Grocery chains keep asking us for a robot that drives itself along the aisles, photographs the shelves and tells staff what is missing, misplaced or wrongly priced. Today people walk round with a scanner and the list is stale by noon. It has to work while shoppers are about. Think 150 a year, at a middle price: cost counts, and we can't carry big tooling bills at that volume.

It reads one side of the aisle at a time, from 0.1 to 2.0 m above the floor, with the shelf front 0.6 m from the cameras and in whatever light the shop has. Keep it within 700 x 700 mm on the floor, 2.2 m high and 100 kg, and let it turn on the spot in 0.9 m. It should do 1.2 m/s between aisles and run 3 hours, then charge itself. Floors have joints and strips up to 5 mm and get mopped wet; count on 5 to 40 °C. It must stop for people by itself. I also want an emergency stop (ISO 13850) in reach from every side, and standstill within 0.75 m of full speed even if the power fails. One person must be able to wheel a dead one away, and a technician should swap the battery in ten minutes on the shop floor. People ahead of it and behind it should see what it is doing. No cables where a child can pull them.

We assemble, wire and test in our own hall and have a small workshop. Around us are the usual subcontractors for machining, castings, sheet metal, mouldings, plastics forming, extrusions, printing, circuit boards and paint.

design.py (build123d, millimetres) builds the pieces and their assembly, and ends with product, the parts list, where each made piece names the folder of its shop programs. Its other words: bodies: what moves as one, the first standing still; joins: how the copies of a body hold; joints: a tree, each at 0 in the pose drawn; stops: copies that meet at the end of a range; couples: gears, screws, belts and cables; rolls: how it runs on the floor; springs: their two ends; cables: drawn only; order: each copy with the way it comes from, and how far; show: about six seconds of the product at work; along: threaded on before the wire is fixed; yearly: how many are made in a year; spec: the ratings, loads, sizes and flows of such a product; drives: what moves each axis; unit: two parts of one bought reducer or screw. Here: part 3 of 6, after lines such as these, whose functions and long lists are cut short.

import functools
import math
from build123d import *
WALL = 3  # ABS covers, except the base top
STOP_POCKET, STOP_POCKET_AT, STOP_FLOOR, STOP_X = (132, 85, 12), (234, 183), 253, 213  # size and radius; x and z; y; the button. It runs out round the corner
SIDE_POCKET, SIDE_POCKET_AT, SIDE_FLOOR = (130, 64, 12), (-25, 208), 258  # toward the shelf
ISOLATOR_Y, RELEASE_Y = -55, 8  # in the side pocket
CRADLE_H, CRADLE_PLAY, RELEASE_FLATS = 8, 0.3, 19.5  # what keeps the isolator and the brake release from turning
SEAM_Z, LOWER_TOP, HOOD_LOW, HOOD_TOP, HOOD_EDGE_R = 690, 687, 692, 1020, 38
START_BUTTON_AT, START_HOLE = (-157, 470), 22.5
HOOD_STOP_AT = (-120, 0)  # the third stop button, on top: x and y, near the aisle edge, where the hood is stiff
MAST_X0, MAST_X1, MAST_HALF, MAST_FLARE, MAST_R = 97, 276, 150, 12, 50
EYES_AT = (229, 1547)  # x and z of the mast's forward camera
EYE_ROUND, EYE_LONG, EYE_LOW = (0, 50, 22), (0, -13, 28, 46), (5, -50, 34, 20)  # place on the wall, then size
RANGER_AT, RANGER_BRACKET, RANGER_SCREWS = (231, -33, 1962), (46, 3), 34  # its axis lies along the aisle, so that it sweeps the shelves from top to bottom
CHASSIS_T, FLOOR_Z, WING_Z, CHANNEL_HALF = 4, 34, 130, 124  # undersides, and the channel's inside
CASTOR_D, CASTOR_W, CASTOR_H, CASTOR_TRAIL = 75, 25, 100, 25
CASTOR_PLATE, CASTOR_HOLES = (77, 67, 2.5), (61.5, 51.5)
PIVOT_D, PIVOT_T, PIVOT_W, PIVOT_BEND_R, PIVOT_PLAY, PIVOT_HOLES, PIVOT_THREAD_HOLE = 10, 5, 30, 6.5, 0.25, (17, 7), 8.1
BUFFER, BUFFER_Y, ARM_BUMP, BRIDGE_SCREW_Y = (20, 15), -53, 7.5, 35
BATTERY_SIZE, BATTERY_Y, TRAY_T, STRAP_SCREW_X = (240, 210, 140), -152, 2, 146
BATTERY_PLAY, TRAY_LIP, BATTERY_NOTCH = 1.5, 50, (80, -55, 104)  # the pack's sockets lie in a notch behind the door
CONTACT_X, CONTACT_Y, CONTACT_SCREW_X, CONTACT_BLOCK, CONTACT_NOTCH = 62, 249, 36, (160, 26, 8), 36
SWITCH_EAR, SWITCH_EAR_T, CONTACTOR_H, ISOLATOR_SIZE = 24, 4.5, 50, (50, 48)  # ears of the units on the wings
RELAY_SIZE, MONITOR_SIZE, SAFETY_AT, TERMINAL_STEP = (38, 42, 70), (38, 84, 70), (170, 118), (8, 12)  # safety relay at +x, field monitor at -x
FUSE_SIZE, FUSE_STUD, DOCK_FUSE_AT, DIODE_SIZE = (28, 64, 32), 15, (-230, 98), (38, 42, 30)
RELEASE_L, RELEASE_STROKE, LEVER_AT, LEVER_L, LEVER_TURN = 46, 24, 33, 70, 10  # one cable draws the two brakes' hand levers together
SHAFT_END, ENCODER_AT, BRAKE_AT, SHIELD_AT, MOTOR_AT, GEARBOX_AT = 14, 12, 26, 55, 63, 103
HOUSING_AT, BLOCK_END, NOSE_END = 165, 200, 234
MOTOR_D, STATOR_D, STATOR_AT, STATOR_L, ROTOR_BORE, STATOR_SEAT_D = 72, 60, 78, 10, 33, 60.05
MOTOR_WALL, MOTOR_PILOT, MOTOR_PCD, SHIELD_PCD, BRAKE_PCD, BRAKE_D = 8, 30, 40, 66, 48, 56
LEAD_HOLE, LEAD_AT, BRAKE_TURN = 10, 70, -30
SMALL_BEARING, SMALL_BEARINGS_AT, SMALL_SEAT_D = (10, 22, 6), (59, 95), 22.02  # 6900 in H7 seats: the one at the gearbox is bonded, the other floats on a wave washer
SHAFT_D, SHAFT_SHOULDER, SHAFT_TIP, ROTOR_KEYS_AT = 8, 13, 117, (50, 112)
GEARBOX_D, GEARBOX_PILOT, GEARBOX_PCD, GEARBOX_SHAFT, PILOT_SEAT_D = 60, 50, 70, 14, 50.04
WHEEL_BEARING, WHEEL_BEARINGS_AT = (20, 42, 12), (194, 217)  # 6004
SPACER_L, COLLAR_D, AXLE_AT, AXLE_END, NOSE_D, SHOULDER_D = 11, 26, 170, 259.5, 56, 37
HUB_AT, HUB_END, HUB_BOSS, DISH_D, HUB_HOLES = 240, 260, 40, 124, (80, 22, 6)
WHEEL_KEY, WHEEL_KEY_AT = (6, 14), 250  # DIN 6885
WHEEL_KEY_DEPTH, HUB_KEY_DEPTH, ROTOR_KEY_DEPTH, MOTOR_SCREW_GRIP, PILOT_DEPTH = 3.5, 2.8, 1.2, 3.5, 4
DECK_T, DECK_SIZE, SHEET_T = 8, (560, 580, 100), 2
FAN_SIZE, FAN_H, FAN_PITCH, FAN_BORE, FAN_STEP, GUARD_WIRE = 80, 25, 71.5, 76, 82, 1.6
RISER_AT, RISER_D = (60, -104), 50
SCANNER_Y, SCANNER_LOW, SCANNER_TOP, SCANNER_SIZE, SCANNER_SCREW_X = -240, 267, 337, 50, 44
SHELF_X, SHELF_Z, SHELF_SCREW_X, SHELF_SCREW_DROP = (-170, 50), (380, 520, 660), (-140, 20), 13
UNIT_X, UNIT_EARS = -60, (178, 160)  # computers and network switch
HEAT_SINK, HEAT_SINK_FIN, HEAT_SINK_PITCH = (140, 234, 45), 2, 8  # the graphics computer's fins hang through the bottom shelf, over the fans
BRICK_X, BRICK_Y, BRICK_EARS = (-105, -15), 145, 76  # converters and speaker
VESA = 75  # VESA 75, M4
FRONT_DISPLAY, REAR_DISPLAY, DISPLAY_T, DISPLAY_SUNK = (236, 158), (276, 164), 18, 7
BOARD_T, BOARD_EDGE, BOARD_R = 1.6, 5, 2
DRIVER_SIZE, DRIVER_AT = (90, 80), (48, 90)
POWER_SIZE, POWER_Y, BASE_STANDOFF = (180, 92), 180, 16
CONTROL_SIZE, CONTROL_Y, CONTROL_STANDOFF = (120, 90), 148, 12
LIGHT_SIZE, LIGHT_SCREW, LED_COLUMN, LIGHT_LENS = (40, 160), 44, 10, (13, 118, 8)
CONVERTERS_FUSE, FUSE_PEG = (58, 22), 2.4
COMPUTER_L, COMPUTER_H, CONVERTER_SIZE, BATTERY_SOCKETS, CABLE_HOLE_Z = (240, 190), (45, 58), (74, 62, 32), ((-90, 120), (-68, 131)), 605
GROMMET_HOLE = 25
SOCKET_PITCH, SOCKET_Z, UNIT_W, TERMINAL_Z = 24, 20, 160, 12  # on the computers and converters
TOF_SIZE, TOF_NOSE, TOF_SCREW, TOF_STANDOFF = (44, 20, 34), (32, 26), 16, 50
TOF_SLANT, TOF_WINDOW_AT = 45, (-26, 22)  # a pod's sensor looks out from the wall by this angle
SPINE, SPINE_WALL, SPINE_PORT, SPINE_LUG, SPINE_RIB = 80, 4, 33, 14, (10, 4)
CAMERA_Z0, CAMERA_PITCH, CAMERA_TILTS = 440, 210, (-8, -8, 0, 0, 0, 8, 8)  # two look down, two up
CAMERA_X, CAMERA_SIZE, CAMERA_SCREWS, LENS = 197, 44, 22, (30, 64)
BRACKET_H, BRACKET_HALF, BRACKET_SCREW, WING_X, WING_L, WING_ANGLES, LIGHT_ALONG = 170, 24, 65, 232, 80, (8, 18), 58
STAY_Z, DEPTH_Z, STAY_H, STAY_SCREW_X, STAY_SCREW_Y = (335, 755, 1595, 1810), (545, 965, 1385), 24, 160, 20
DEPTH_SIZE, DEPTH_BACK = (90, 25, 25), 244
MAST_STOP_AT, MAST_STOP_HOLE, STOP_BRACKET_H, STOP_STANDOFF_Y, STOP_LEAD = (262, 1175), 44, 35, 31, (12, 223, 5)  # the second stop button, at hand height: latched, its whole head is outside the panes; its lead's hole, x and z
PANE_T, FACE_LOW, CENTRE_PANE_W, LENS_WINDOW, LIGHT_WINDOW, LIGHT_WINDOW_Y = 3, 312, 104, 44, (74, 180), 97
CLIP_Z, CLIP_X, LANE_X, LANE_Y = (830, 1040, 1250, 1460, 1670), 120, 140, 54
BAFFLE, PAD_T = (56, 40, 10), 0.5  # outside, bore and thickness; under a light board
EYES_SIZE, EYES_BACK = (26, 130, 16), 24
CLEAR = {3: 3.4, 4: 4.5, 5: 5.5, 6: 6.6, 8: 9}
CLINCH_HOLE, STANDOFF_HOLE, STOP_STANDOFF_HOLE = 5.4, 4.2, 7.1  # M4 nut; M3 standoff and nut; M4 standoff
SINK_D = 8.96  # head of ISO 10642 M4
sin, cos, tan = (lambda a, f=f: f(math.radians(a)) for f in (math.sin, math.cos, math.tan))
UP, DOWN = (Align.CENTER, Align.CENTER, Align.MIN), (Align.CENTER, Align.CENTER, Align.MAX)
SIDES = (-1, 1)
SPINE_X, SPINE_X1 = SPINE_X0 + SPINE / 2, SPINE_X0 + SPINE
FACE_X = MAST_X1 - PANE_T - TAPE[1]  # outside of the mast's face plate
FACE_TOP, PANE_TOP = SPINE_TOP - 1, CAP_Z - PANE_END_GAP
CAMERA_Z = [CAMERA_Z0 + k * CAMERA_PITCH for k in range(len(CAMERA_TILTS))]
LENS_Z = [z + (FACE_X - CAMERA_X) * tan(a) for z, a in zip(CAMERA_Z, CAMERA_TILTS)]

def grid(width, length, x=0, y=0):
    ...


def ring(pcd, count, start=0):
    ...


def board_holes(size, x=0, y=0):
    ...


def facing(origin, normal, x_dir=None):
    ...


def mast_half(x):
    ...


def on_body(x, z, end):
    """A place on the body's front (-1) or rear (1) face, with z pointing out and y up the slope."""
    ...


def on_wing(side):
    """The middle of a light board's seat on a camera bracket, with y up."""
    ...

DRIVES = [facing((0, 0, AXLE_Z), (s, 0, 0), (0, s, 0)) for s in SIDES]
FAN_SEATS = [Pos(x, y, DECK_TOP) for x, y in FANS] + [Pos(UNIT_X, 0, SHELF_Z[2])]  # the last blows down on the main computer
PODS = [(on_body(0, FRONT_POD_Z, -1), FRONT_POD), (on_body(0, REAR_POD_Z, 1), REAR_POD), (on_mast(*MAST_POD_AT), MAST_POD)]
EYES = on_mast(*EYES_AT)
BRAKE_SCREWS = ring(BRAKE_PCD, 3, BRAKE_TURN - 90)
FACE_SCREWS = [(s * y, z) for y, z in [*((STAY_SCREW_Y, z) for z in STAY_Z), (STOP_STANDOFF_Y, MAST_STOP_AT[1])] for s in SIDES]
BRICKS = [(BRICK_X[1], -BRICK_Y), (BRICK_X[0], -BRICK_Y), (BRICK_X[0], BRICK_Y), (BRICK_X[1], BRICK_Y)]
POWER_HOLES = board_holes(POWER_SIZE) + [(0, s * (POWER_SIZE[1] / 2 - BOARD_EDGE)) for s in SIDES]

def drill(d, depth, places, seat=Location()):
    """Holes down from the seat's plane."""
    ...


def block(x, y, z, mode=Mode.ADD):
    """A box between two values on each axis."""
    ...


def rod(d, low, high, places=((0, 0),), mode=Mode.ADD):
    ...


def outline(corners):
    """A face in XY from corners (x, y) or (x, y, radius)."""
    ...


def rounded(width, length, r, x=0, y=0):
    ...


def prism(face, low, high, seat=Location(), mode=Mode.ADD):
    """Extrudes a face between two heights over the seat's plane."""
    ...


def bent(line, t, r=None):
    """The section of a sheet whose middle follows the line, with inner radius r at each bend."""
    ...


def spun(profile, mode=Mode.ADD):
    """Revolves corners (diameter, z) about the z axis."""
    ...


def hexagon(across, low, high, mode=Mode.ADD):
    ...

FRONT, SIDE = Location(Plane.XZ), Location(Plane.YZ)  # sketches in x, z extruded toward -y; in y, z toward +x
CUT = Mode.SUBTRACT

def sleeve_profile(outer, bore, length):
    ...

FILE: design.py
def make_camera_bracket():
    """Three faces: the camera sits between the legs, which shade it, and a light board on each wing."""
    x, y = SPINE_X1 + SHEET_T / 2, BRACKET_HALF + SHEET_T / 2
    tips = [(WING_X + WING_L * sin(a), s * (y + WING_L * cos(a))) for s, a in zip(SIDES, WING_ANGLES)]
    leg = FRONT * Pos(0, 0, BRACKET_HALF + SHEET_T)
    with BuildPart() as bracket:
        prism(bent([tips[0], (WING_X, -y), (x, -y), (x, y), (WING_X, y), tips[1]], SHEET_T), -BRACKET_H / 2, BRACKET_H / 2)
        drill(CLEAR[4], SHEET_T, [(0, e * BRACKET_SCREW) for e in SIDES], SIDE * Pos(0, 0, SPINE_X1 + SHEET_T))
        drill(CLEAR[3], SHEET_T, [(CAMERA_X, 0)], leg)
        prism(rounded(3.6, 10, 1.7, CAMERA_X + CAMERA_SCREWS), -SHEET_T, 0, leg, CUT)  # sets the camera's tilt
        drill(18, SHEET_T, [(CAMERA_X + 8, 0)], FRONT * Pos(0, 0, -BRACKET_HALF))
        for s in SIDES:
            drill(STANDOFF_HOLE, SHEET_T, [(0, e * LIGHT_SCREW) for e in SIDES], on_wing(s))
    return bracket.part


def stay(reach, d, spread, height=STAY_H):
    """A U round the spine's face, whose bridge has its outside at x = reach."""
    x, y, root = reach - SHEET_T / 2, (SPINE + SHEET_T) / 2, STAY_SCREW_X - 8
    with BuildPart() as bracket:
        prism(bent([(root, -y), (x, -y), (x, y), (root, y)], SHEET_T), -height / 2, height / 2)
        drill(CLEAR[4], 2 * SPINE, [(STAY_SCREW_X, e * 6) for e in SIDES], FRONT * Pos(0, 0, SPINE))
        drill(d, SHEET_T, [(s * spread, 0) for s in SIDES], SIDE * Pos(0, 0, reach))
    return bracket.part


def make_face_stay():
    return stay(FACE_X - SHEET_T, CLINCH_HOLE, STAY_SCREW_Y)


def make_depth_bracket():
    return stay(DEPTH_BACK, CLEAR[3], STAY_SCREW_Y)


def make_stop_bracket():
    """Holds the mast's stop button and, on two standoffs, the face."""
    with BuildPart() as bracket:
        add(stay(MAST_STOP_AT[0], STOP_STANDOFF_HOLE, STOP_STANDOFF_Y, STOP_BRACKET_H))
        drill(START_HOLE, SHEET_T, [(0, 0)], SIDE * Pos(0, 0, MAST_STOP_AT[0]))
        drill(STOP_LEAD[0], SHEET_T, [STOP_LEAD[1:]], FRONT * Pos(0, 0, SPINE / 2 + SHEET_T))
    return bracket.part


def make_eyes_bracket():
    y, x = -(SPINE + SHEET_T) / 2, SPINE_X1 - 3
    seat = EYES * Pos(0, 0, -EYES_BACK)
    tip = (seat * Pos(EYES_SIZE[0] / 2, 0, -SHEET_T / 2)).position
    with BuildPart() as bracket:
        prism(bent([(STAY_SCREW_X - 8, y), (x, y), (x, tip.Y + (tip.X - x) * tan(MAST_FLARE)), (tip.X, tip.Y)], SHEET_T), EYES_AT[1] - 25, EYES_AT[1] + 25)
        drill(CLEAR[4], SHEET_T, [(STAY_SCREW_X, EYES_AT[1] + e * 15) for e in SIDES], FRONT * Pos(0, 0, SPINE / 2 + SHEET_T))
        drill(CLEAR[3], SHEET_T, [(0, e * 15) for e in SIDES], seat)
    return bracket.part


def make_mast_face():
    x, back = FACE_X - SHEET_T / 2, FACE_X - 15
    y = lambda at: mast_half(at) - (WALL + 0.3 + SHEET_T / 2) / cos(MAST_FLARE)
    seat = SIDE * Pos(0, 0, FACE_X)
    with BuildPart() as face:
        prism(bent([(back, -y(back)), (x, -y(x)), (x, y(x)), (back, y(back))], SHEET_T), FACE_LOW, FACE_TOP)
        drill(LENS_WINDOW, SHEET_T, [(0, z) for z in LENS_Z], seat)
        drill(MAST_STOP_HOLE, SHEET_T, [(0, MAST_STOP_AT[1])], seat)
        drill(CLEAR[4], SHEET_T, FACE_SCREWS, seat)
        for z in DEPTH_Z:
            prism(rounded(DEPTH_SIZE[0], DEPTH_SIZE[1], 8, 0, z), -SHEET_T, 0, seat, CUT)
        for z in CAMERA_Z:
            for s in SIDES:
                prism(rounded(*LIGHT_WINDOW, 8, s * LIGHT_WINDOW_Y, z), -SHEET_T, 0, seat, CUT)
    return face.part


def make_lens_baffle():
    with BuildPart() as baffle:
        rod(BAFFLE[0], -BAFFLE[2], 0)
        rod(BAFFLE[1], -BAFFLE[2], 0, mode=CUT)
    return baffle.part


def make_thermal_pad():
    with BuildPart() as pad:
        prism(rounded(*LIGHT_SIZE, BOARD_R), 0, PAD_T)
        rod(CLEAR[3], 0, PAD_T, [(0, e * LIGHT_SCREW) for e in SIDES], CUT)
    return pad.part


# ---------------------------------------------------------------- circuit boards, bare
def board(size, holes, pegs=()):
    with BuildPart() as pcb:
        prism(rounded(*size, BOARD_R), 0, BOARD_T)
        rod(3.2, 0, BOARD_T, holes, CUT)
        if pegs:
            rod(FUSE_PEG, 0, BOARD_T, pegs, CUT)
    return pcb.part


def make_light_board():
    return board(LIGHT_SIZE, [(0, e * LIGHT_SCREW) for e in SIDES])


def make_driver_board():
    return board(DRIVER_SIZE, board_holes(DRIVER_SIZE))


def make_power_board():
    return board(POWER_SIZE, POWER_HOLES, [CONVERTERS_FUSE])


def make_control_board():
    return board(CONTROL_SIZE, board_holes(CONTROL_SIZE))


# ---------------------------------------------------------------- standard parts
HEAD_D = {"ISO4762": {3: 5.5, 4: 7, 5: 8.5, 6: 10, 8: 13}, "ISO7380": {3: 5.7, 4: 7.6, 5: 9.5, 6: 10.5, 8: 14}}
KEY_AF = {"ISO4762": {3: 2.5, 4: 3, 5: 4, 6: 5, 8: 6}, "ISO7380": {3: 2, 4: 2.5, 5: 3, 6: 4, 8: 5}}


@functools.cache
def make_screw(standard, d, length):
    head, high = HEAD_D[standard][d], d if standard == "ISO4762" else 0.55 * d
    crown = [(head, 0.9 * high), (0.9 * head, high)] if standard == "ISO4762" else [(head, 0.15 * high), (0.85 * head, 0.55 * high), (0.6 * head, 0.9 * high), (0.5 * head, high)]
    with BuildPart() as screw:
        spun([(0, -length), (0.78 * d, -length), (d, 0.11 * d - length), (d, 0), (head, 0), *crown, (0, high)])
        hexagon(KEY_AF[standard][d], 0.45 * high, high, CUT)
    return screw.part


def make_flush_screw():
    with BuildPart() as screw:
        spun([(0, -8), (3.2, -8), (4, -7.6), (4, (4 - SINK_D) / 2), (SINK_D, 0), (0, 0)])
        hexagon(2.5, -1.6, 0, CUT)
    return screw.part


@functools.cache
def make_tapping_screw():
    with BuildPart() as screw:
        spun([(0, -9.5), (0.6, -9.5), (2.9, -7.2), (2.9, 0), (5.5, 0), (5.5, 1.4), (3.6, 2.4), (0, 2.4)])
    return screw.part


@functools.cache
def make_sleeve(outer, bore, low, high):
    with BuildPart() as sleeve:
        rod(outer, low, high)
        rod(bore, low, high, mode=CUT)
    return sleeve.part


@functools.cache
def make_nut(across, d, high):
    with BuildPart() as nut:
        hexagon(across, 0, high)
        rod(d, 0, high, mode=CUT)
    return nut.part


def make_clinch_nut(d=4, shank=CLINCH_HOLE, outer=7.9, high=2):
    with BuildPart() as nut:
        spun([(d, -0.9), (shank, -0.9), (shank, 0), (outer, 0), (outer, high), (d, high)])
    return nut.part


def make_male_standoff():
    with BuildPart() as standoff:
        hexagon(5.5, 0, TOF_STANDOFF)
        rod(3, TOF_STANDOFF, TOF_STANDOFF + 6)
        rod(3, 0, 10, mode=CUT)
    return standoff.part


def make_dowel(length):
    with BuildPart() as pin:
        spun([(0, 0), (4.8, 0), (6, 0.6), (6, length - 0.6), (4.8, length), (0, length)])
    return pin.part


def make_key(width, length):
    with BuildPart() as key:
        with BuildSketch(Plane((0, 0, 0), (0, 0, 1), (0, 1, 0))):
            SlotOverall(length, width)
        extrude(amount=width)
    return key.part


def ball_row(bearing, play=0):
    bore, outer, width = bearing
    root, crest, half = bore + 1.5, bore + 0.318 * (outer - bore) + 2.4 + 2 * play, width / 5 + play
    return [(root, width / 2 - half), (crest, width / 2 - half), (crest, width / 2 + half), (root, width / 2 + half)]


def make_inner_ring(bearing):
    bore, outer, width = bearing
    with BuildPart() as race:
        spun(sleeve_profile(bore + 0.318 * (outer - bore), bore, width))
        spun(ball_row(bearing))
    return race.part


def make_outer_ring(bearing):
    bore, outer, width = bearing
    with BuildPart() as race:
        spun(sleeve_profile(outer, bore + 0.318 * (outer - bore) + 0.6, width))
        spun(ball_row(bearing, 0.05), CUT)
    return race.part


def make_shoulder_screw():
    """ISO 7379, 10 x 70; z = 0 is the shoulder's end."""
    with BuildPart() as screw:
        spun([(0, -13), (6.8, -13), (8, -12.4), (8, -3), (6.2, -3), (6.2, 0), (PIVOT_D - 0.03, 0), (PIVOT_D - 0.03, 70), (16, 70), (16, 77), (0, 77)])
        hexagon(5, 72.8, 77, CUT)
    return screw.part


def make_buffer():
    with BuildPart() as buffer:
        spun([(0, -6), (6, -6), (6, 0), (BUFFER[0], 0), (*BUFFER, 1), (0, BUFFER[1])])
    return buffer.part


def make_ring_terminal():
    with BuildPart() as terminal:
        rod(12, 0, 1)
        block((-3, 3), (-14, 0), (0, 1))
        rod(6.4, 0, 1, mode=CUT)
        block((-3, 3), (-20, -12), (0, 5))
    return terminal.part


def make_lead_bush():
    with BuildPart() as bush:
        spun([(8.4, -5.5), (LEAD_HOLE - 0.1, -5.5), (LEAD_HOLE - 0.1, 0), (LEAD_HOLE + 3, 0), (LEAD_HOLE + 3, 1.5), (8.4, 1.5, 1)])
    return bush.part


def make_riser_bush():
    d, clear, barb = RISER_D - 0.2, 46, -DECK_T - 0.2
    with BuildPart() as bush:
        spun([(clear, barb - 3), (d - 1, barb - 3), (RISER_D + 1, barb), (d, barb), (d, 0), (RISER_D + 4, 0), (RISER_D + 4, 1.5), (clear, 1.5, 1)])
        with PolarLocations(RISER_D / 2, 12):
            Box(6, 1.5, 30, align=DOWN, mode=CUT)  # slits between the fingers
    return bush.part


def make_grommet(hole=GROMMET_HOLE, lip=3):
    bore, flange = hole - 2 * lip, hole + 3
    with BuildPart() as grommet:
        spun([(bore, 2), (flange, 2, 0.8), (flange, 0), (hole, 0), (hole, -SHEET_T), (flange, -SHEET_T), (flange, -SHEET_T - 2, 0.8), (bore, -SHEET_T - 2)])
    return grommet.part


def make_cable_clip():
    """A P-clip; its screw hole lies on z, its loop along y."""
    reach, rise = LANE_X - CLIP_X, LANE_Y - SPINE / 2
    with BuildPart() as clip:
        prism(Face(Wire.make_circle(rise, Plane((reach, rise, 0)))), -6, 6, FRONT)
        block((-6, reach), (-6, 6), (0, 2))
        prism(Face(Wire.make_circle(rise - 1.2, Plane((reach, rise, 0)))), -6, 6, FRONT, CUT)
        rod(CLEAR[4], 0, 2, mode=CUT)
    return clip.part


# ---------------------------------------------------------------- bought units: running gear
CASTOR_AXLE = CASTOR_D / 2 - CASTOR_H


def make_castor_plate():
    width, length, t = CASTOR_PLATE
    with BuildPart() as plate:
        prism(rounded(width, length, 6), -t, 0)
        spun([(0, -t), (46, -t), (36, -6.5), (10, -6.5), (10, -14.2), (15, -14.2), (10, -16.6), (0, -16.6)])  # upper race and king pin
        drill(CLEAR[6], t, grid(*CASTOR_HOLES))
        drill(12.8, t, [(0, 0)])
    return plate.part


def make_castor_fork():
    with BuildPart() as fork:
        prism(bent([(-17.25, -CASTOR_H), (-17.25, -12.75), (17.25, -12.75), (17.25, -CASTOR_H)], 2.5), -60, 60, FRONT)
        with BuildSketch(Plane.YZ):
            with Locations((CASTOR_TRAIL, CASTOR_AXLE)):
                Circle(10.5)
            with Locations((0, -16)):
                Rectangle(50, 9)
            make_hull()
        extrude(amount=30, both=True, mode=Mode.INTERSECT)
        spun([(0, -11.5), (50, -11.5), (46, -6.6), (0, -6.6)])  # lower race
        rod(10.2, -20, 0, mode=CUT)
        axle = SIDE * Pos(CASTOR_TRAIL, CASTOR_AXLE, 0)
        prism(Face(Wire.make_circle(4)), -18.5, 18.5, axle)
        for s in SIDES:
            prism(outline(ring(15, 6)), *sorted((s * 18.5, s * 23.5)), axle)
    return fork.part


def make_castor_wheel():
    half = CASTOR_W / 2
    with BuildPart() as wheel:
        side = [(8.2, 15.8), (18, 15.8), (18, 5), (50, 5), (52, half), (CASTOR_D, half, 4)]
        spun(side + [(c[0], -c[1], *c[2:]) for c in side[::-1]])
    return wheel.part

def make_gearbox_case():
    flange = HOUSING_AT - 10
    with BuildPart() as case:
        spun([(MOTOR_PILOT, GEARBOX_AT), (GEARBOX_D, GEARBOX_AT), (GEARBOX_D, HOUSING_AT), (GEARBOX_PILOT, HOUSING_AT), (GEARBOX_PILOT, HOUSING_AT + 3), (14.4, HOUSING_AT + 3), (14.4, 151), (44, 151), (44, 120), (14.4, 120), (14.4, GEARBOX_AT + 2.5), (MOTOR_PILOT, GEARBOX_AT + 2.5)])
        prism(rounded(GEARBOX_D + 2, GEARBOX_D + 2, 5), flange, HOUSING_AT)
        rod(14.4, flange, HOUSING_AT, mode=CUT)
        rod(5, flange, HOUSING_AT, ring(GEARBOX_PCD, 4, 45), CUT)
        rod(4, GEARBOX_AT, GEARBOX_AT + 10, ring(MOTOR_PCD, 4, 45), CUT)
    return case.part


def make_gearbox_output():
    with BuildPart() as carrier:
        spun([(11, 122), (43, 122), (43, 150.5), (GEARBOX_SHAFT, 150.5), (GEARBOX_SHAFT, AXLE_AT + 18), (0, AXLE_AT + 18), (0, 132), (11, 132)])
        with BuildSketch(Plane((0, 4, AXLE_AT + 9), (0, 0, 1), (0, 1, 0))):
            SlotOverall(16, 4.98)
        extrude(amount=5)
    return carrier.part


def make_gearbox_input():
    with BuildPart() as sun:
        spun([(SHAFT_D + 2, GEARBOX_AT + 3), (14, GEARBOX_AT + 3), (14, 121), (10, 121), (10, 131), (0, 131), (0, SHAFT_TIP + 1), (SHAFT_D, SHAFT_TIP + 1), (SHAFT_D, GEARBOX_AT + 4)])
        block((-1, 1), (0, SHAFT_D / 2 + 1), (GEARBOX_AT, SHAFT_TIP + 1), CUT)
    return sun.part


def make_stator():
    with BuildPart() as stack:
        rod(STATOR_D, STATOR_AT, STATOR_AT + STATOR_L)
        rod(43, STATOR_AT, STATOR_AT + STATOR_L, mode=CUT)
        with Locations((0, 0, STATOR_AT)), PolarLocations(21.5, 18):
            Box(2.4, 1.2, STATOR_L, align=UP, mode=CUT)  # slot mouths
    return stack.part


def make_windings():
    with BuildPart() as coils:
        for root, way in ((STATOR_AT, -1), (STATOR_AT + STATOR_L, 1)):
            spun([(45.6, root), (56.4, root), (56.4, root + 3 * way), (54, root + 4.5 * way), (48, root + 4.5 * way), (45.6, root + 3 * way)])
        prism(outline([(16, 17), (0, 22), (-16, 17), (-19, 20), (-6, 28), (6, 28), (19, 20)]), STATOR_AT - 5.7, STATOR_AT - 4.5)  # board of the Hall sensors and the leads
    return coils.part


def make_rotor():
    with BuildPart() as rotor:
        rod(41.8, STATOR_AT - 2, STATOR_AT + STATOR_L + 2)
        rod(ROTOR_BORE, STATOR_AT - 2, STATOR_AT + STATOR_L + 2, mode=CUT)
        with Locations((0, 0, STATOR_AT - 2)), PolarLocations(20.9, 20):
            Box(4.8, 0.5, STATOR_L + 4, align=UP, mode=CUT)  # between the magnets
    return rotor.part


def make_encoder_case():
    with BuildPart() as case:
        spun([(0, ENCODER_AT), (36, ENCODER_AT), (36, BRAKE_AT - 2), (BRAKE_D - 1, BRAKE_AT - 2), (BRAKE_D - 1, BRAKE_AT), (13, BRAKE_AT), (13, BRAKE_AT - 2), (31, BRAKE_AT - 2), (31, ENCODER_AT + 1.5), (0, ENCODER_AT + 1.5)])
        block((-7, 7), (16.5, 24), (ENCODER_AT + 2, BRAKE_AT - 4))  # socket
        rod(3.2, BRAKE_AT - 2, BRAKE_AT, BRAKE_SCREWS, CUT)
    return case.part


def make_encoder_disc():
    with BuildPart() as disc:
        spun([(SHAFT_D + 0.02, SHAFT_END + 1), (12, SHAFT_END + 1), (12, 19), (29, 19), (29, 20), (12, 20), (12, BRAKE_AT - 1), (SHAFT_D + 0.02, BRAKE_AT - 1)])
    return disc.part


# ---------------------------------------------------------------- bought units: supply, switches and electronics
def make_battery():
    (width, length, height), (x, y, z) = BATTERY_SIZE, BATTERY_NOTCH
    with BuildPart() as pack:
        prism(rounded(width, length, 8), 4, height)
        for s in SIDES:
            block((s * 75, s * 110), (8 - length / 2, length / 2 - 8), (0, 4))  # skids
        block((x, width / 2), (-length / 2, y), (z, height), CUT)
        for d, place in zip((18, 10), BATTERY_SOCKETS):
            drill(d, 1, [place], SIDE * Pos(0, 0, x))  # sockets for power and data
        block((-50, 50), (-length / 2, 12 - length / 2), (height - 75, height - 50), CUT)  # grip
    return pack.part


def eared_box(width, length, height, ears, ear_t, r=3):
    """A case on a flange with a screw hole at each of the ears."""
    with BuildPart() as case:
        prism(rounded(width, length, r), 0, height)
        prism(rounded(max(2 * max(x for x, _ in ears) + 12, width - 6), max(2 * max(y for _, y in ears) + 12, length - 6), 4), 0, ear_t)
        rod(CLEAR[4], 0, ear_t, ears, CUT)
    return case.part


def make_isolator():
    """Stands behind its panel, whose front is z = 0."""
    width, deep = ISOLATOR_SIZE
    with BuildPart() as switch:
        prism(rounded(width, width, 5), -WALL - deep, -WALL)
        rod(22, -WALL, 8)
        block((-3, 3), (-3, 3), (8, 20))  # spindle
        rod(3, 11, 20, mode=CUT)
    return switch.part


def make_isolator_knob():
    with BuildPart() as knob:
        rod(40, 9, 14)
        prism(rounded(10, 40, 4), 14, 27)
        block((-3, 3), (-3, 3), (9, 20), CUT)
        rod(CLEAR[3], 20, 27, mode=CUT)
        rod(6, 24, 27, mode=CUT)
    return knob.part


def make_brake_release():
    """A pull control for a Bowden cable; a quarter turn of its knob locks it out, and a switch inside opens the stop circuit."""
    with BuildPart() as body:
        spun([(5.2, -RELEASE_L), (18, -RELEASE_L), (18, -16), (22, -16), (22, 0), (28, 0), (26, 3), (8.1, 3), (8.1, -10), (14, -10), (14, -14 - RELEASE_STROKE), (5.2, -14 - RELEASE_STROKE)])
        for s in SIDES:
            block((s * RELEASE_FLATS / 2, s * 11), (-11, 11), (-16, 0), CUT)
    return body.part


def make_release_knob():
    with BuildPart() as knob:
        spun([(0, -14 - RELEASE_STROKE), (13.8, -14 - RELEASE_STROKE), (13.8, -10 - RELEASE_STROKE), (8, -10 - RELEASE_STROKE), (8, 17), (26, 19, 2), (26, 27, 3), (0, 27)])
    return knob.part


def wing_unit(size, r):
    """A case with an ear at each side."""
    with BuildPart() as case:
        prism(rounded(*size[:2], r), 0, size[2])
        prism(rounded(2 * SWITCH_EAR + 12, 20, 4), 0, SWITCH_EAR_T)
        rod(CLEAR[4], 0, SWITCH_EAR_T, [(s * SWITCH_EAR, 0) for s in SIDES], CUT)
    return case.part


def make_contactor():
    with BuildPart() as contactor:
        add(wing_unit((38, 42, CONTACTOR_H), 6))
        block((-8, 8), (-1, 1), (CONTACTOR_H, CONTACTOR_H + 8))  # barrier between the main terminals
    return contactor.part


def safety_unit(size):
    (width, length, height), (wide, deep) = size, TERMINAL_STEP
    with BuildPart() as case:
        add(wing_unit(size, 2))
        for e in SIDES:
            block((-width / 2, width / 2), (e * (length / 2 - wide), e * length / 2), (height - deep, height), CUT)  # terminal steps
    return case.part


def make_safety_relay():
    return safety_unit(RELAY_SIZE)


def make_field_monitor():
    return safety_unit(MONITOR_SIZE)


def make_fuse_holder():
    with BuildPart() as holder:
        add(wing_unit(FUSE_SIZE, 6))
        fillet(holder.edges().group_by(Axis.Z)[-1], 3)
    return holder.part


def make_charge_diode():
    width, length, height = DIODE_SIZE
    with BuildPart() as case:
        add(wing_unit(DIODE_SIZE, 3))
        with Locations((0, 0, height)), GridLocations(1, 6, 1, 3):
            Box(width, 3, 12, align=DOWN, mode=CUT)  # cooling fins
    return case.part


def computer(length, height):
    with BuildPart() as case:
        add(eared_box(UNIT_W, length, height, grid(*UNIT_EARS), 2, 5))
        with Locations((0, 0, SOCKET_Z)), GridLocations(UNIT_W, SOCKET_PITCH, 2, 7):
            Box(2, 15, 13, mode=CUT)  # sockets
        with Locations((BRICK_X[1] - UNIT_X, -length / 2, SOCKET_Z)):
            Box(15, 2, 13, mode=CUT)  # supply
    return case.part


def make_graphics_computer():
    """It lies with its fins down; the fans blow up into them, and the air leaves to both sides."""
    width, length, depth = HEAT_SINK
    with BuildPart() as case:
        add(computer(COMPUTER_L[0], COMPUTER_H[0]))
        with GridLocations(1, HEAT_SINK_PITCH, 1, length // HEAT_SINK_PITCH + 1):
            Box(width, HEAT_SINK_FIN, depth, align=DOWN)
    return case.part


def make_main_computer():
    with BuildPart() as case:
        add(computer(COMPUTER_L[1], COMPUTER_H[1]))
        with Locations((0, 0, COMPUTER_H[1])), GridLocations(12, 1, 12, 1):
            Box(6, COMPUTER_L[1], 12, align=DOWN, mode=CUT)  # cooling fins
    return case.part


SWITCH_H = 40
SWITCH_PORTS = [(-63 + 18 * k, y) for y in (-9, 9) for k in range(8)]


def make_network_switch():
    with BuildPart() as case:
        add(eared_box(UNIT_W, 40, SWITCH_H, [(s * UNIT_EARS[0] / 2, 0) for s in SIDES], 2))
        with Locations(*[(x, y, SWITCH_H) for x, y in SWITCH_PORTS]):
            Box(13, 11, 2, mode=CUT)
    return case.part


def make_converter():
    with BuildPart() as case:
        add(eared_box(*CONVERTER_SIZE, [(0, e * BRICK_EARS / 2) for e in SIDES], 2))
        with Locations((0, 0, CONVERTER_SIZE[2])), GridLocations(10, 1, 6, 1):
            Box(5, CONVERTER_SIZE[1], 6, align=DOWN, mode=CUT)
    return case.part


def make_speaker():
    with BuildPart() as case:
        add(eared_box(62, 62, 34, [(0, e * BRICK_EARS / 2) for e in SIDES], 2, 8))
        spun([(0, 34), (52, 34), (18, 26), (0, 28)], CUT)
    return case.part


def make_antenna():
    with BuildPart() as antenna:
        spun([(0, -10), (6, -10), (6, 0), (11, 0), (11, 25), (8, 120, 3), (0, 120)])
    return antenna.part


def display(size):
    with BuildPart() as panel:
        prism(rounded(*size, 5), -DISPLAY_T, 0)
        rod(4, -DISPLAY_T, 9 - DISPLAY_T, grid(VESA, VESA), CUT)
        block((-8, 8), (-5, 5), (-DISPLAY_T, 1 - DISPLAY_T), CUT)  # socket
    return panel.part


def make_front_display():
    return display(FRONT_DISPLAY)


def make_rear_display():
    return display(REAR_DISPLAY)


def make_fan_frame():
    with BuildPart() as frame:
        prism(rounded(FAN_SIZE, FAN_SIZE, 4), 0, FAN_H)
        rod(FAN_BORE, 0, FAN_H, mode=CUT)
        rod(35, FAN_H - 3, FAN_H)
        with Locations((0, 0, FAN_H)), PolarLocations(0, 2, 45, 180):
            Box(FAN_BORE + 2, 3, 3, align=DOWN)
        rod(3, 8, FAN_H)
        rod(4.3, 0, FAN_H, grid(FAN_PITCH, FAN_PITCH), CUT)
    return frame.part


def make_fan_rotor():
    with BuildPart() as rotor:
        rod(35, 2, FAN_H - 4)
        with PolarLocations(26, 7), Locations(Location((0, 0, 11.5), (45, 0, 0))):
            Box(21, 20, 1.2)
        rod(3, 8, FAN_H, mode=CUT)
    return rotor.part


def make_fan_guard():
    corners = grid(FAN_PITCH, FAN_PITCH)
    with BuildPart() as guard:
        for d in range(FAN_BORE, 20, -12):
            spun([(d - 2 * GUARD_WIRE, 0), (d, 0), (d, GUARD_WIRE, 0.6), (d - 2 * GUARD_WIRE, GUARD_WIRE, 0.6)])
        with PolarLocations(0, 2, 45, 180):
            Box(FAN_PITCH / cos(45), GUARD_WIRE, GUARD_WIRE, align=UP)
        rod(8, 0, GUARD_WIRE, corners)
        rod(CLEAR[4], 0, GUARD_WIRE, corners, CUT)
    return guard.part


def make_led_strip():
    (width, length, r), t = DECK_SIZE, 1.8
    x, y = (width + t) / 2, (length + t) / 2
    with BuildPart() as strip:
        prism(bent([(x, -1), (x, -y), (-x, -y), (-x, y), (x, y), (x, 1)], t, r), 0.2, DECK_T)
    return strip.part


def make_light_lens():
    """Gathers a column of LEDs into an upright fan."""
    width, length, high = LIGHT_LENS
    half, slot = width / 2, 2.2
    with BuildPart() as lens:
        prism(outline([(slot, 0), (half, 0), (half, high, half - 0.5), (-half, high, half - 0.5), (-half, 0), (-slot, 0), (-slot, 1.5), (slot, 1.5)]), -length / 2, length / 2, FRONT)
    return lens.part


def make_start_button():
    with BuildPart() as button:
        spun([(0, -32), (18, -32), (18, -16), (22, -16), (22, 0), (28, 0), (26, 2), (18, 2), (18, 1.2), (0, 1.2)])
    return button.part


# ---------------------------------------------------------------- bought units: sensors
def make_scanner():
    """Its head points to -z, and sweeps round that axis; z = 0 is its foot."""
    with BuildPart() as scanner:
        prism(rounded(SCANNER_SIZE, SCANNER_SIZE, 4), -40, 0)
        spun([(0, -40), (48, -40), (42, SCANNER_LOW - SCANNER_TOP, 3), (0, SCANNER_LOW - SCANNER_TOP)])
        drill(3, 8, [(s * 17, s * 17) for s in SIDES])
    return scanner.part


def make_base_sensor():
    """Looks along its nose."""
    width, thick, deep = TOF_SIZE
    d, length = TOF_NOSE
    with BuildPart() as sensor:
        prism(rounded(width, thick, 3), 0, deep)
        revolve(outline([(0, 0), (d / 2, 0), (d / 2, thick / 2 + length, 9), (0, thick / 2 + length)]).moved(Pos(0, 0, deep / 2) * Rot(0, 0, 180)), Axis((0, 0, deep / 2), (0, 1, 0)))
        rod(3, 0, 8, [(s * TOF_SCREW, 0) for s in SIDES], CUT)
    return sensor.part


def make_tof_sensor():
    """Looks out through a slanted window: the front pod's meets the floor 750 ahead of the skirt, the mast pod's passes over the hood."""
    window = facing((0, *TOF_WINDOW_AT), (0, -cos(TOF_SLANT), sin(TOF_SLANT)), (1, 0, 0))
    with BuildPart() as sensor:
        add(make_base_sensor())
        prism(rounded(60, 60, 1), 0, 20, window, CUT)
        drill(16, 1, [(0, 0)], window)
    return sensor.part


def make_forward_camera():
    width, height, deep = EYES_SIZE
    with BuildPart() as camera:
        prism(rounded(width, height, 8), 0, deep)
        rod(3, 0, 6, [(0, e * 15) for e in SIDES], CUT)
        drill(12, 1, [(0, y) for y in (EYE_ROUND[1], EYE_LONG[1], EYE_LOW[1])], Pos(0, 0, deep))
    return camera.part


def make_depth_camera():
    width, height, deep = DEPTH_SIZE
    with BuildPart() as camera:
        prism(rounded(width, height, 10), 0, deep)
        rod(3, 0, 6, [(s * STAY_SCREW_Y, 0) for s in SIDES], CUT)
        drill(12, 1, [(x, 0) for x in (-30, 0, 30)], Pos(0, 0, deep))
    return camera.part


def make_camera():
    """Looks along x; its origin is the screw that it tilts about."""
    half, (lens, reach) = CAMERA_SIZE / 2, LENS
    with BuildPart() as camera:
        prism(rounded(CAMERA_SIZE - 1, CAMERA_SIZE, 4), -10, 28, SIDE)
        block((-6, CAMERA_SCREWS + 5), (-BRACKET_HALF, 1 - half), (-8, 8))  # mounting pad
        revolve(outline([(28, 0), (28, lens / 2 - 2), (40, lens / 2 - 2), (40, lens / 2), (reach, lens / 2), (reach, lens / 2 - 2), (reach - 4, lens / 2 - 5), (reach - 3, 0)]), Axis.X)
        drill(3, 7, [(0, 0), (CAMERA_SCREWS, 0)], FRONT * Pos(0, 0, BRACKET_HALF))
        block((2, 14), (half - 1.5, half), (-5, 5), CUT)  # network socket
    return camera.part


# ---------------------------------------------------------------- catalogue units
SPRING_BRAKE_OD = 56  # coil body's diameter
SPRING_BRAKE_L = 29  # length from the mounting face
SPRING_BRAKE_PCD = 48  # circle of the three mounting screws
SPRING_BRAKE_HOLE = 3.2  # hole for a mounting screw
SPRING_BRAKE_SLEEVE = 5.5  # diameter of the spacer sleeves round the screws
SPRING_BRAKE_FLANGE = 0  # thickness of the steel flange on z = 0; 0 if the disc rubs on the machine's own face
SPRING_BRAKE_DISC = 5  # friction disc's thickness
SPRING_BRAKE_PLATE = 3  # armature plate's thickness
SPRING_BRAKE_GAP = 0.15  # air gap when braked
SPRING_BRAKE_BORE = 8  # hub's bore, H7
SPRING_BRAKE_KEY = 2  # keyway's width
SPRING_BRAKE_KH = 1  # keyway's depth in the hub
SPRING_BRAKE_HUB = 14  # hub's outer diameter
SPRING_BRAKE_HL = 10  # hub's length
SPRING_BRAKE_WIRE = 1.3  # lead's outer diameter
SPRING_BRAKE_RING = (59, 12)  # rubber ring that seals disc and air gap: outside diameter and width


def spring_brake_helper(d, low, high):
    """Upright round bars where the three screws pass."""
    with BuildPart() as bars:
        with Locations(*[(SPRING_BRAKE_PCD / 2 * math.cos(math.radians(a)), SPRING_BRAKE_PCD / 2 * math.sin(math.radians(a)), (low + high) / 2) for a in (90, 210, 330)]):
            Cylinder(d / 2, high - low)
    return bars.part


def make_spring_brake_body():
    low = SPRING_BRAKE_FLANGE + SPRING_BRAKE_DISC + SPRING_BRAKE_PLATE + SPRING_BRAKE_GAP
    with BuildPart() as body:
        with Locations((0, 0, (low + SPRING_BRAKE_L) / 2)):
            Cylinder(SPRING_BRAKE_OD / 2, SPRING_BRAKE_L - low)
        chamfer(body.edges().group_by(Axis.Z)[-1], 0.01 * SPRING_BRAKE_OD)
        with Locations((0, 0, SPRING_BRAKE_L)):
            Cylinder(SPRING_BRAKE_PCD * 0.36, 1.6, mode=Mode.SUBTRACT)  # shallow recess on the back
        add(spring_brake_helper(SPRING_BRAKE_SLEEVE, 0, low + 1))
        if SPRING_BRAKE_FLANGE:
            with Locations((0, 0, SPRING_BRAKE_FLANGE / 2)):
                Cylinder(SPRING_BRAKE_OD / 2, SPRING_BRAKE_FLANGE)
        with Locations((0, 0, SPRING_BRAKE_L / 2)):
            Cylinder(SPRING_BRAKE_HUB / 2 + 0.5, SPRING_BRAKE_L, mode=Mode.SUBTRACT)
        add(spring_brake_helper(SPRING_BRAKE_HOLE, 0, SPRING_BRAKE_L), mode=Mode.SUBTRACT)
        with Locations((0, -SPRING_BRAKE_OD / 2, low + 0.3 * (SPRING_BRAKE_L - low))):
            Box(2 * SPRING_BRAKE_WIRE + 1, 6, SPRING_BRAKE_WIRE + 1, mode=Mode.SUBTRACT)  # where the leads come out
        for s in SIDES:
            drill(4.1, 2, [(0, 0)], Rot(0, 0, BRAKE_TURN) * facing((s * SPRING_BRAKE_OD / 2, 0, SHIELD_AT - LEVER_AT), (s, 0, 0)))  # for the hand lever's pins
    return body.part


def make_brake_lever():
    """The brake's hand release: a yoke on two pins, which lifts the armature plate. It stands along y, and tilts about x."""
    r, t = SPRING_BRAKE_OD / 2 + 1.5, 3
    with BuildPart() as lever:
        rod(2 * (r + t), -4, 4)
        rod(2 * r, -4, 4, mode=CUT)
        block((-2 * r, 2 * r), (-2 * r, -4), (-4, 4), CUT)
        prism(outline([(-5, r + 1), (5, r + 1), (5, LEVER_L + 5, 4), (-5, LEVER_L + 5, 4)]), -2, 2)
        rod(2, -2, 2, [(0, LEVER_L)], CUT)
        for s in SIDES:
            prism(Face(Wire.make_circle(2)), *sorted((s * (r - 3.3), s * (r + 1))), SIDE)
    return lever.part


def make_spring_brake_plate():
    low = SPRING_BRAKE_FLANGE + SPRING_BRAKE_DISC
    with BuildPart() as plate:
        with Locations((0, 0, low + SPRING_BRAKE_PLATE / 2)):
            Cylinder(SPRING_BRAKE_OD / 2 - 0.5, SPRING_BRAKE_PLATE)
            Cylinder(SPRING_BRAKE_HUB / 2 + 0.5, SPRING_BRAKE_PLATE, mode=Mode.SUBTRACT)
        add(spring_brake_helper(SPRING_BRAKE_SLEEVE + 0.4, low, low + SPRING_BRAKE_PLATE), mode=Mode.SUBTRACT)  # it slides on the sleeves
    return plate.part


def make_spring_brake_rotor():
    with BuildPart() as rotor:
        with Locations((0, 0, SPRING_BRAKE_FLANGE + SPRING_BRAKE_DISC / 2)):
            Cylinder((SPRING_BRAKE_PCD - SPRING_BRAKE_SLEEVE) / 2 - 1, SPRING_BRAKE_DISC)
        with Locations((0, 0, SPRING_BRAKE_FLANGE + SPRING_BRAKE_HL / 2)):
            Cylinder(SPRING_BRAKE_HUB / 2, SPRING_BRAKE_HL)
            Cylinder(SPRING_BRAKE_BORE / 2, SPRING_BRAKE_HL, mode=Mode.SUBTRACT)
            Box(SPRING_BRAKE_KEY, SPRING_BRAKE_BORE / 2 + SPRING_BRAKE_KH, SPRING_BRAKE_HL, align=(Align.CENTER, Align.MIN, Align.CENTER), mode=Mode.SUBTRACT)
    return rotor.part


def make_spring_brake_leads():
    low = SPRING_BRAKE_FLANGE + SPRING_BRAKE_DISC + SPRING_BRAKE_PLATE + SPRING_BRAKE_GAP
    with BuildPart() as leads:  # the first 15 mm of about 300
        with Locations(*[Location((x, -SPRING_BRAKE_OD / 2 - 6, low + 0.3 * (SPRING_BRAKE_L - low)), (90, 0, 0)) for x in (-0.55 * SPRING_BRAKE_WIRE, 0.55 * SPRING_BRAKE_WIRE)]):
            Cylinder(SPRING_BRAKE_WIRE / 2, 17.5)
    return leads.part


EMERGENCY_STOP_D = 22  # threaded body in the hole
EMERGENCY_STOP_COLLAR = 29.5  # collar diameter
EMERGENCY_STOP_COLLAR_H = 11  # collar height
EMERGENCY_STOP_HEAD = 40  # mushroom head diameter
EMERGENCY_STOP_HEAD_H = 19  # head height
EMERGENCY_STOP_RISE = 39  # head's top above the panel, without a key
EMERGENCY_STOP_TRAVEL = 5  # travel to the latch
EMERGENCY_STOP_KEY_D = 0  # lock barrel in the head, 0 for twist release
EMERGENCY_STOP_PANEL = 2  # panel thickness that it is drawn for
EMERGENCY_STOP_MAX_PANEL = 5  # thickest panel
EMERGENCY_STOP_NUT = 29  # fixing ring diameter
EMERGENCY_STOP_NUT_H = 6  # fixing ring height
EMERGENCY_STOP_DEEP = 47  # depth behind the panel's front, without solder tabs
EMERGENCY_STOP_BLOCK_W = 10  # width of one contact block
EMERGENCY_STOP_BLOCK_L = 38  # length of the contact blocks
EMERGENCY_STOP_BLOCKS = 2  # contact blocks side by side
EMERGENCY_STOP_SCREW = 5.5  # head of a terminal screw, turned from behind (0: solder tabs)
EMERGENCY_STOP_TERM_W = 0  # solder tab's width (0: screw terminals)
EMERGENCY_STOP_TERM_T = 0  # solder tab's thickness
EMERGENCY_STOP_TERM_L = 0  # solder tab's length


def make_emergency_stop_body():
    with BuildPart() as body:
        Cylinder(EMERGENCY_STOP_COLLAR / 2, EMERGENCY_STOP_COLLAR_H, align=(Align.CENTER, Align.CENTER, Align.MIN))
        fillet(body.edges().group_by(Axis.Z)[-1], 1.2)
        Cylinder(EMERGENCY_STOP_D / 2, EMERGENCY_STOP_MAX_PANEL + EMERGENCY_STOP_NUT_H + 2, rotation=(180, 0, 0), align=(Align.CENTER, Align.CENTER, Align.MIN))
        with Locations((0, 0, EMERGENCY_STOP_COLLAR_H)):
            Cylinder(0.41 * EMERGENCY_STOP_D + 0.15, 2 * EMERGENCY_STOP_TRAVEL + 2, mode=Mode.SUBTRACT)  # the head's stem slides here
    return body.part


def make_emergency_stop_head():
    with BuildPart() as head:
        with Locations((0, 0, EMERGENCY_STOP_RISE - EMERGENCY_STOP_HEAD_H / 2)):
            Cylinder(EMERGENCY_STOP_HEAD / 2, EMERGENCY_STOP_HEAD_H)
        fillet(head.edges().group_by(Axis.Z)[-1], 0.5 * EMERGENCY_STOP_HEAD_H)
        fillet(head.edges().group_by(Axis.Z)[0], 1.5)
        with Locations((0, 0, EMERGENCY_STOP_COLLAR_H - 0.8)):
            Cylinder(0.41 * EMERGENCY_STOP_D, EMERGENCY_STOP_RISE - EMERGENCY_STOP_COLLAR_H - 2, align=(Align.CENTER, Align.CENTER, Align.MIN))
        if EMERGENCY_STOP_KEY_D:
            with Locations((0, 0, EMERGENCY_STOP_RISE - 1)):
                Cylinder(EMERGENCY_STOP_KEY_D / 2, 5, align=(Align.CENTER, Align.CENTER, Align.MIN))
            with Locations((0, 0, EMERGENCY_STOP_RISE + 4)):
                Box(2, 0.55 * EMERGENCY_STOP_KEY_D, 6, mode=Mode.SUBTRACT)  # keyway
        else:
            with BuildSketch(Plane.XY.offset(EMERGENCY_STOP_RISE)):  # arrows that show the way to turn
                for a in (0, 120, 240):
                    SlotArc(CenterArc((0, 0), 0.19 * EMERGENCY_STOP_HEAD, a, 60), 0.035 * EMERGENCY_STOP_HEAD)
                    with Locations(Location((0.19 * EMERGENCY_STOP_HEAD * math.cos(math.radians(a)), 0.19 * EMERGENCY_STOP_HEAD * math.sin(math.radians(a)), 0), (0, 0, a + 30))):
                        RegularPolygon(0.07 * EMERGENCY_STOP_HEAD, 3)
            extrude(amount=-0.7, mode=Mode.SUBTRACT)
    return head.part


def make_emergency_stop_nut():
    with BuildPart() as nut:
        with Locations((0, 0, -EMERGENCY_STOP_PANEL - EMERGENCY_STOP_NUT_H / 2)):
            Cylinder(EMERGENCY_STOP_NUT / 2, EMERGENCY_STOP_NUT_H)
            with PolarLocations(EMERGENCY_STOP_NUT / 2, 12):
                Cylinder(0.05 * EMERGENCY_STOP_NUT, EMERGENCY_STOP_NUT_H, mode=Mode.SUBTRACT)
            Cylinder(EMERGENCY_STOP_D / 2, EMERGENCY_STOP_NUT_H, mode=Mode.SUBTRACT)
    return nut.part


def make_emergency_stop_contacts():
    top = -EMERGENCY_STOP_MAX_PANEL - EMERGENCY_STOP_NUT_H - 2
    with BuildPart() as contacts:
        with Locations((0, 0, top - 3)):
            Box(EMERGENCY_STOP_COLLAR, EMERGENCY_STOP_COLLAR, 6)  # coupling on the body's end
        fillet(contacts.edges().filter_by(Axis.Z), 2)
        with Locations((0, 0, (top - 6 - EMERGENCY_STOP_DEEP) / 2)):
            with GridLocations(EMERGENCY_STOP_BLOCK_W, 0, EMERGENCY_STOP_BLOCKS, 1):
                Box(EMERGENCY_STOP_BLOCK_W - 0.3, EMERGENCY_STOP_BLOCK_L, EMERGENCY_STOP_DEEP + top - 6)
        if EMERGENCY_STOP_SCREW:
            with GridLocations(EMERGENCY_STOP_BLOCK_W, EMERGENCY_STOP_BLOCK_L, EMERGENCY_STOP_BLOCKS, 2):
                with Locations((0, 0, 8 - EMERGENCY_STOP_DEEP)):
                    Box(4.5, 12, 4.5, mode=Mode.SUBTRACT)  # the wire goes in at the block's end
            with GridLocations(EMERGENCY_STOP_BLOCK_W, EMERGENCY_STOP_BLOCK_L - 10, EMERGENCY_STOP_BLOCKS, 2):
                with Locations((0, 0, -EMERGENCY_STOP_DEEP)):
                    Cylinder(EMERGENCY_STOP_SCREW / 2 + 0.5, 6, mode=Mode.SUBTRACT)
                with Locations((0, 0, 2.2 - EMERGENCY_STOP_DEEP)):
                    Cylinder(EMERGENCY_STOP_SCREW / 2, 2.4)  # terminal screw, sunk
                with Locations((0, 0, 1 - EMERGENCY_STOP_DEEP)):
                    Box(EMERGENCY_STOP_SCREW, 1, 1.6, mode=Mode.SUBTRACT)
        else:
            with Locations((0, 0, -EMERGENCY_STOP_DEEP - EMERGENCY_STOP_TERM_L / 2)):
                with GridLocations(EMERGENCY_STOP_BLOCK_W, EMERGENCY_STOP_BLOCK_L - 1.6 * EMERGENCY_STOP_TERM_W, EMERGENCY_STOP_BLOCKS, 2):
                    Box(EMERGENCY_STOP_TERM_W, EMERGENCY_STOP_TERM_T, EMERGENCY_STOP_TERM_L)
    return contacts.part


FLANGED_BUSH_BORE = 10  # shaft diameter
FLANGED_BUSH_OD = 12  # housing bore
FLANGED_BUSH_L = 10  # length in all, flange included
FLANGED_BUSH_FLANGE = 18  # flange diameter
FLANGED_BUSH_T = 1  # flange thickness
FLANGED_BUSH_CH = 0.8  # length of the lead-in outside


def make_flanged_bush_bush():
    with BuildPart() as bush:
        with Locations((0, 0, FLANGED_BUSH_T - FLANGED_BUSH_L)):
            Cylinder(FLANGED_BUSH_OD / 2, FLANGED_BUSH_L, align=(Align.CENTER, Align.CENTER, Align.MIN))
        chamfer(bush.edges().filter_by(GeomType.CIRCLE).sort_by(Axis.Z)[0], FLANGED_BUSH_CH, FLANGED_BUSH_CH * math.tan(math.radians(30)), reference=bush.faces().filter_by(GeomType.CYLINDER)[0])
        Cylinder(FLANGED_BUSH_FLANGE / 2, FLANGED_BUSH_T, align=(Align.CENTER, Align.CENTER, Align.MIN))
        Cylinder(FLANGED_BUSH_BORE / 2, 3 * FLANGED_BUSH_L, mode=Mode.SUBTRACT)
        rims = bush.edges().filter_by(GeomType.CIRCLE)
        chamfer(rims.group_by(Axis.Z)[-1].sort_by(SortBy.RADIUS)[0], 0.3 * FLANGED_BUSH_T)
        fillet(rims.group_by(Axis.Z)[-1].sort_by(SortBy.RADIUS)[-1], 0.2 * FLANGED_BUSH_T)
    return bush.part


WAVE_WASHER_OD = 21.6  # outer diameter
WAVE_WASHER_ID = 17.8  # inner diameter
WAVE_WASHER_T = 0.3  # sheet thickness
WAVE_WASHER_HIGH = 1.2  # working height, as drawn; 2.06 free


def wave_washer_helper(radius):
    turns = [math.radians(10 * i) for i in range(36)]
    wave = (WAVE_WASHER_HIGH - WAVE_WASHER_T) / 2
    return Edge.make_spline([(radius * math.cos(a), radius * math.sin(a), wave + wave * math.cos(3 * a)) for a in turns], periodic=True)


def make_wave_washer_washer():
    with BuildPart() as washer:
        sheet = Face.make_surface_from_curves(wave_washer_helper(WAVE_WASHER_ID / 2), wave_washer_helper(WAVE_WASHER_OD / 2))  # the waved underside
        extrude(sheet, amount=WAVE_WASHER_T, dir=(0, 0, 1))
    return washer.part


INTERNAL_CIRCLIP_T = 1.75  # ring thickness
INTERNAL_CIRCLIP_LUG = 5.9  # height of the lugs, across the ring
INTERNAL_CIRCLIP_B = 4.1  # ring's width opposite the gap
INTERNAL_CIRCLIP_HOLE = 2.5  # plier holes
INTERNAL_CIRCLIP_GROOVE = 44.5  # groove diameter
INTERNAL_CIRCLIP_GAP = 7.1  # gap between the lugs, fitted


def make_internal_circlip_ring():
    outer = INTERNAL_CIRCLIP_GROOVE / 2  # it presses on the groove's floor
    reach, across = outer - INTERNAL_CIRCLIP_LUG + INTERNAL_CIRCLIP_HOLE, INTERNAL_CIRCLIP_GAP / 2 + INTERNAL_CIRCLIP_HOLE  # a plier hole from the middle of the ring, and of the gap
    turn = math.asin(across / reach)
    with BuildPart() as ring:
        with BuildSketch() as flat:
            Circle(outer + INTERNAL_CIRCLIP_B)
            with Locations((0, -0.2 * INTERNAL_CIRCLIP_B)):
                Circle(outer - 0.8 * INTERNAL_CIRCLIP_B, mode=Mode.SUBTRACT)  # off centre: the ring thins towards its lugs
            with Locations(Location((0, 0, 0), (0, 0, math.degrees(turn)))):
                with Locations((-INTERNAL_CIRCLIP_GAP / 4, -outer)):
                    Rectangle(2 * INTERNAL_CIRCLIP_HOLE + INTERNAL_CIRCLIP_GAP / 2, 2 * INTERNAL_CIRCLIP_LUG)
            mirror(about=Plane.YZ)
            Circle(outer, mode=Mode.INTERSECT)
            Rectangle(INTERNAL_CIRCLIP_GAP, 2 * outer, align=(Align.CENTER, Align.MAX), mode=Mode.SUBTRACT)
            fillet(flat.vertices(), 0.2 * INTERNAL_CIRCLIP_B)
            with Locations(*[(side * across, -reach * math.cos(turn)) for side in (-1, 1)]):
                Circle(INTERNAL_CIRCLIP_HOLE / 2, mode=Mode.SUBTRACT)  # for the pliers
        extrude(amount=INTERNAL_CIRCLIP_T)
    return ring.part


# ---------------------------------------------------------------- where the copies stand
OVER = Rot(180, 0, 0)


def points(places, z, turn=Location()):
    return [Pos(x, y, z) * turn for x, y in places]


def within(seats, places):
    return [seat * p for seat in seats for p in places]


def outward(x, y, z):
    """Facing the shelf, with y up."""
    return facing((x, y, z), (1, 0, 0), (0, 1, 0))


def on_spine(x, z, side, over):
    return facing((x, side * (SPINE / 2 + over), z), (0, side, 0), (1, 0, 0))


BLOWING = FAN_SEATS[:-1] + [FAN_SEATS[-1] * Pos(0, 0, FAN_H) * OVER]
CONTACTS = [(s * CONTACT_X, CONTACT_Y) for s in SIDES]
DRIVERS = [Pos(s * DRIVER_AT[0], DRIVER_AT[1], FLOOR_Z + BASE_STANDOFF) for s in SIDES]
POWER = Pos(0, POWER_Y, FLOOR_Z + BASE_STANDOFF)
CONTROL = Pos(UNIT_X, CONTROL_Y, SHELF_Z[2] - SHEET_T + CONTROL_STANDOFF)
SWITCH = Pos(UNIT_X, UNIT_EARS[1] / 2, SHELF_Z[2])
STOPS = [facing((STOP_X, STOP_FLOOR, STOP_POCKET_AT[1]), (0, 1, 0), (1, 0, 0)), outward(MAST_STOP_AT[0], 0, MAST_STOP_AT[1]) * Rot(0, 0, 90), Pos(*HOOD_STOP_AT, HOOD_TOP)]
ISOLATOR, RELEASE = (outward(SIDE_FLOOR, y, SIDE_POCKET_AT[1]) for y in (ISOLATOR_Y, RELEASE_Y))
RANGER = facing(RANGER_AT, (0, -1, 0), (1, 0, 0))
BRAKES = within(DRIVES, [Pos(0, 0, SHIELD_AT) * Rot(0, 0, BRAKE_TURN) * OVER])
START = on_body(*START_BUTTON_AT, 1)
TOF_SENSORS = [seat * Pos(size[2], 0, 0) for seat, size in PODS]
STATIONS = [Pos(0, 0, z) for z in CAMERA_Z]
CAMERAS = [Pos(CAMERA_X, 0, z) * Rot(0, -tilt, 0) for z, tilt in zip(CAMERA_Z, CAMERA_TILTS)]
WINGS = within(STATIONS, [on_wing(s) for s in SIDES])
LIGHTS = within(WINGS, [Pos(0, 0, PAD_T)])
BRICK_HOLES = [(x, y + e * BRICK_EARS / 2) for x, y in BRICKS for e in SIDES]
UNIT_HOLES = [grid(*UNIT_EARS, UNIT_X), grid(*UNIT_EARS, UNIT_X) + BRICK_HOLES, grid(*UNIT_EARS, UNIT_X)[1::2] + BRICK_HOLES[2:4]]  # on each shelf

PLACES = {
    "Chassis": [Location()],
    "Bearing housing": [DRIVES[0] * Rot(0, 0, 180), DRIVES[1]],
    "Wheel bearing outer": within(DRIVES, [Pos(0, 0, u) for u in WHEEL_BEARINGS_AT]),
    "Wheel bearing inner": within(DRIVES, [Pos(0, 0, u) for u in WHEEL_BEARINGS_AT]),
    "Inner spacer": within(DRIVES, [Pos(0, 0, u + WHEEL_BEARING[2]) for u in WHEEL_BEARINGS_AT]),
    "Outer spacer": within(DRIVES, [Pos(0, 0, WHEEL_BEARINGS_AT[0] + WHEEL_BEARING[2])]),
    "Circlip": within(DRIVES, [Pos(0, 0, WHEEL_BEARINGS_AT[0]) * OVER]),
    "Axle": DRIVES,
    "Wheel key": within(DRIVES, [Pos(0, WHEEL_BEARING[0] / 2 - WHEEL_KEY_DEPTH, WHEEL_KEY_AT)]),
    "Wheel hub": DRIVES,
    "Tread": DRIVES,
    "Wheel washer": within(DRIVES, [Pos(0, 0, HUB_END)]),
    "Wheel screw": within(DRIVES, [Pos(0, 0, HUB_END + 2.5)]),
    "Gearbox case": DRIVES,
    "Gearbox output": DRIVES,
    "Gearbox input": DRIVES,
    "Gearbox screw": within(DRIVES, points(ring(GEARBOX_PCD, 4, 45), BLOCK_END)),
    "Motor housing": DRIVES,
    "Motor screw": within(DRIVES, points(ring(MOTOR_PCD, 4, 45), GEARBOX_AT - MOTOR_SCREW_GRIP, OVER)),
    "Lead bush": within(DRIVES, [facing((0, MOTOR_D / 2, LEAD_AT), (0, 1, 0))]),
    "Stator": DRIVES,
    "Windings": DRIVES,
    "Rotor": DRIVES,
    "Rotor shaft": DRIVES,

    "Rotor key": within(DRIVES, [Pos(0, SHAFT_D / 2 - ROTOR_KEY_DEPTH, u) for u in ROTOR_KEYS_AT]),
    "Motor bearing outer": within(DRIVES, [Pos(0, 0, u) for u in SMALL_BEARINGS_AT]),
    "Motor bearing inner": within(DRIVES, [Pos(0, 0, u) for u in SMALL_BEARINGS_AT]),
    "End shield": DRIVES,
    "Wave washer": within(DRIVES, [Pos(0, 0, SMALL_BEARINGS_AT[0] - WAVE_WASHER_HIGH)]),
    "Shield screw": within(DRIVES, points(ring(SHIELD_PCD, 4, 45), SHIELD_AT, OVER)),
    "Brake body": BRAKES,
    "Brake plate": BRAKES,
    "Brake leads": BRAKES,
    "Brake ring": BRAKES,
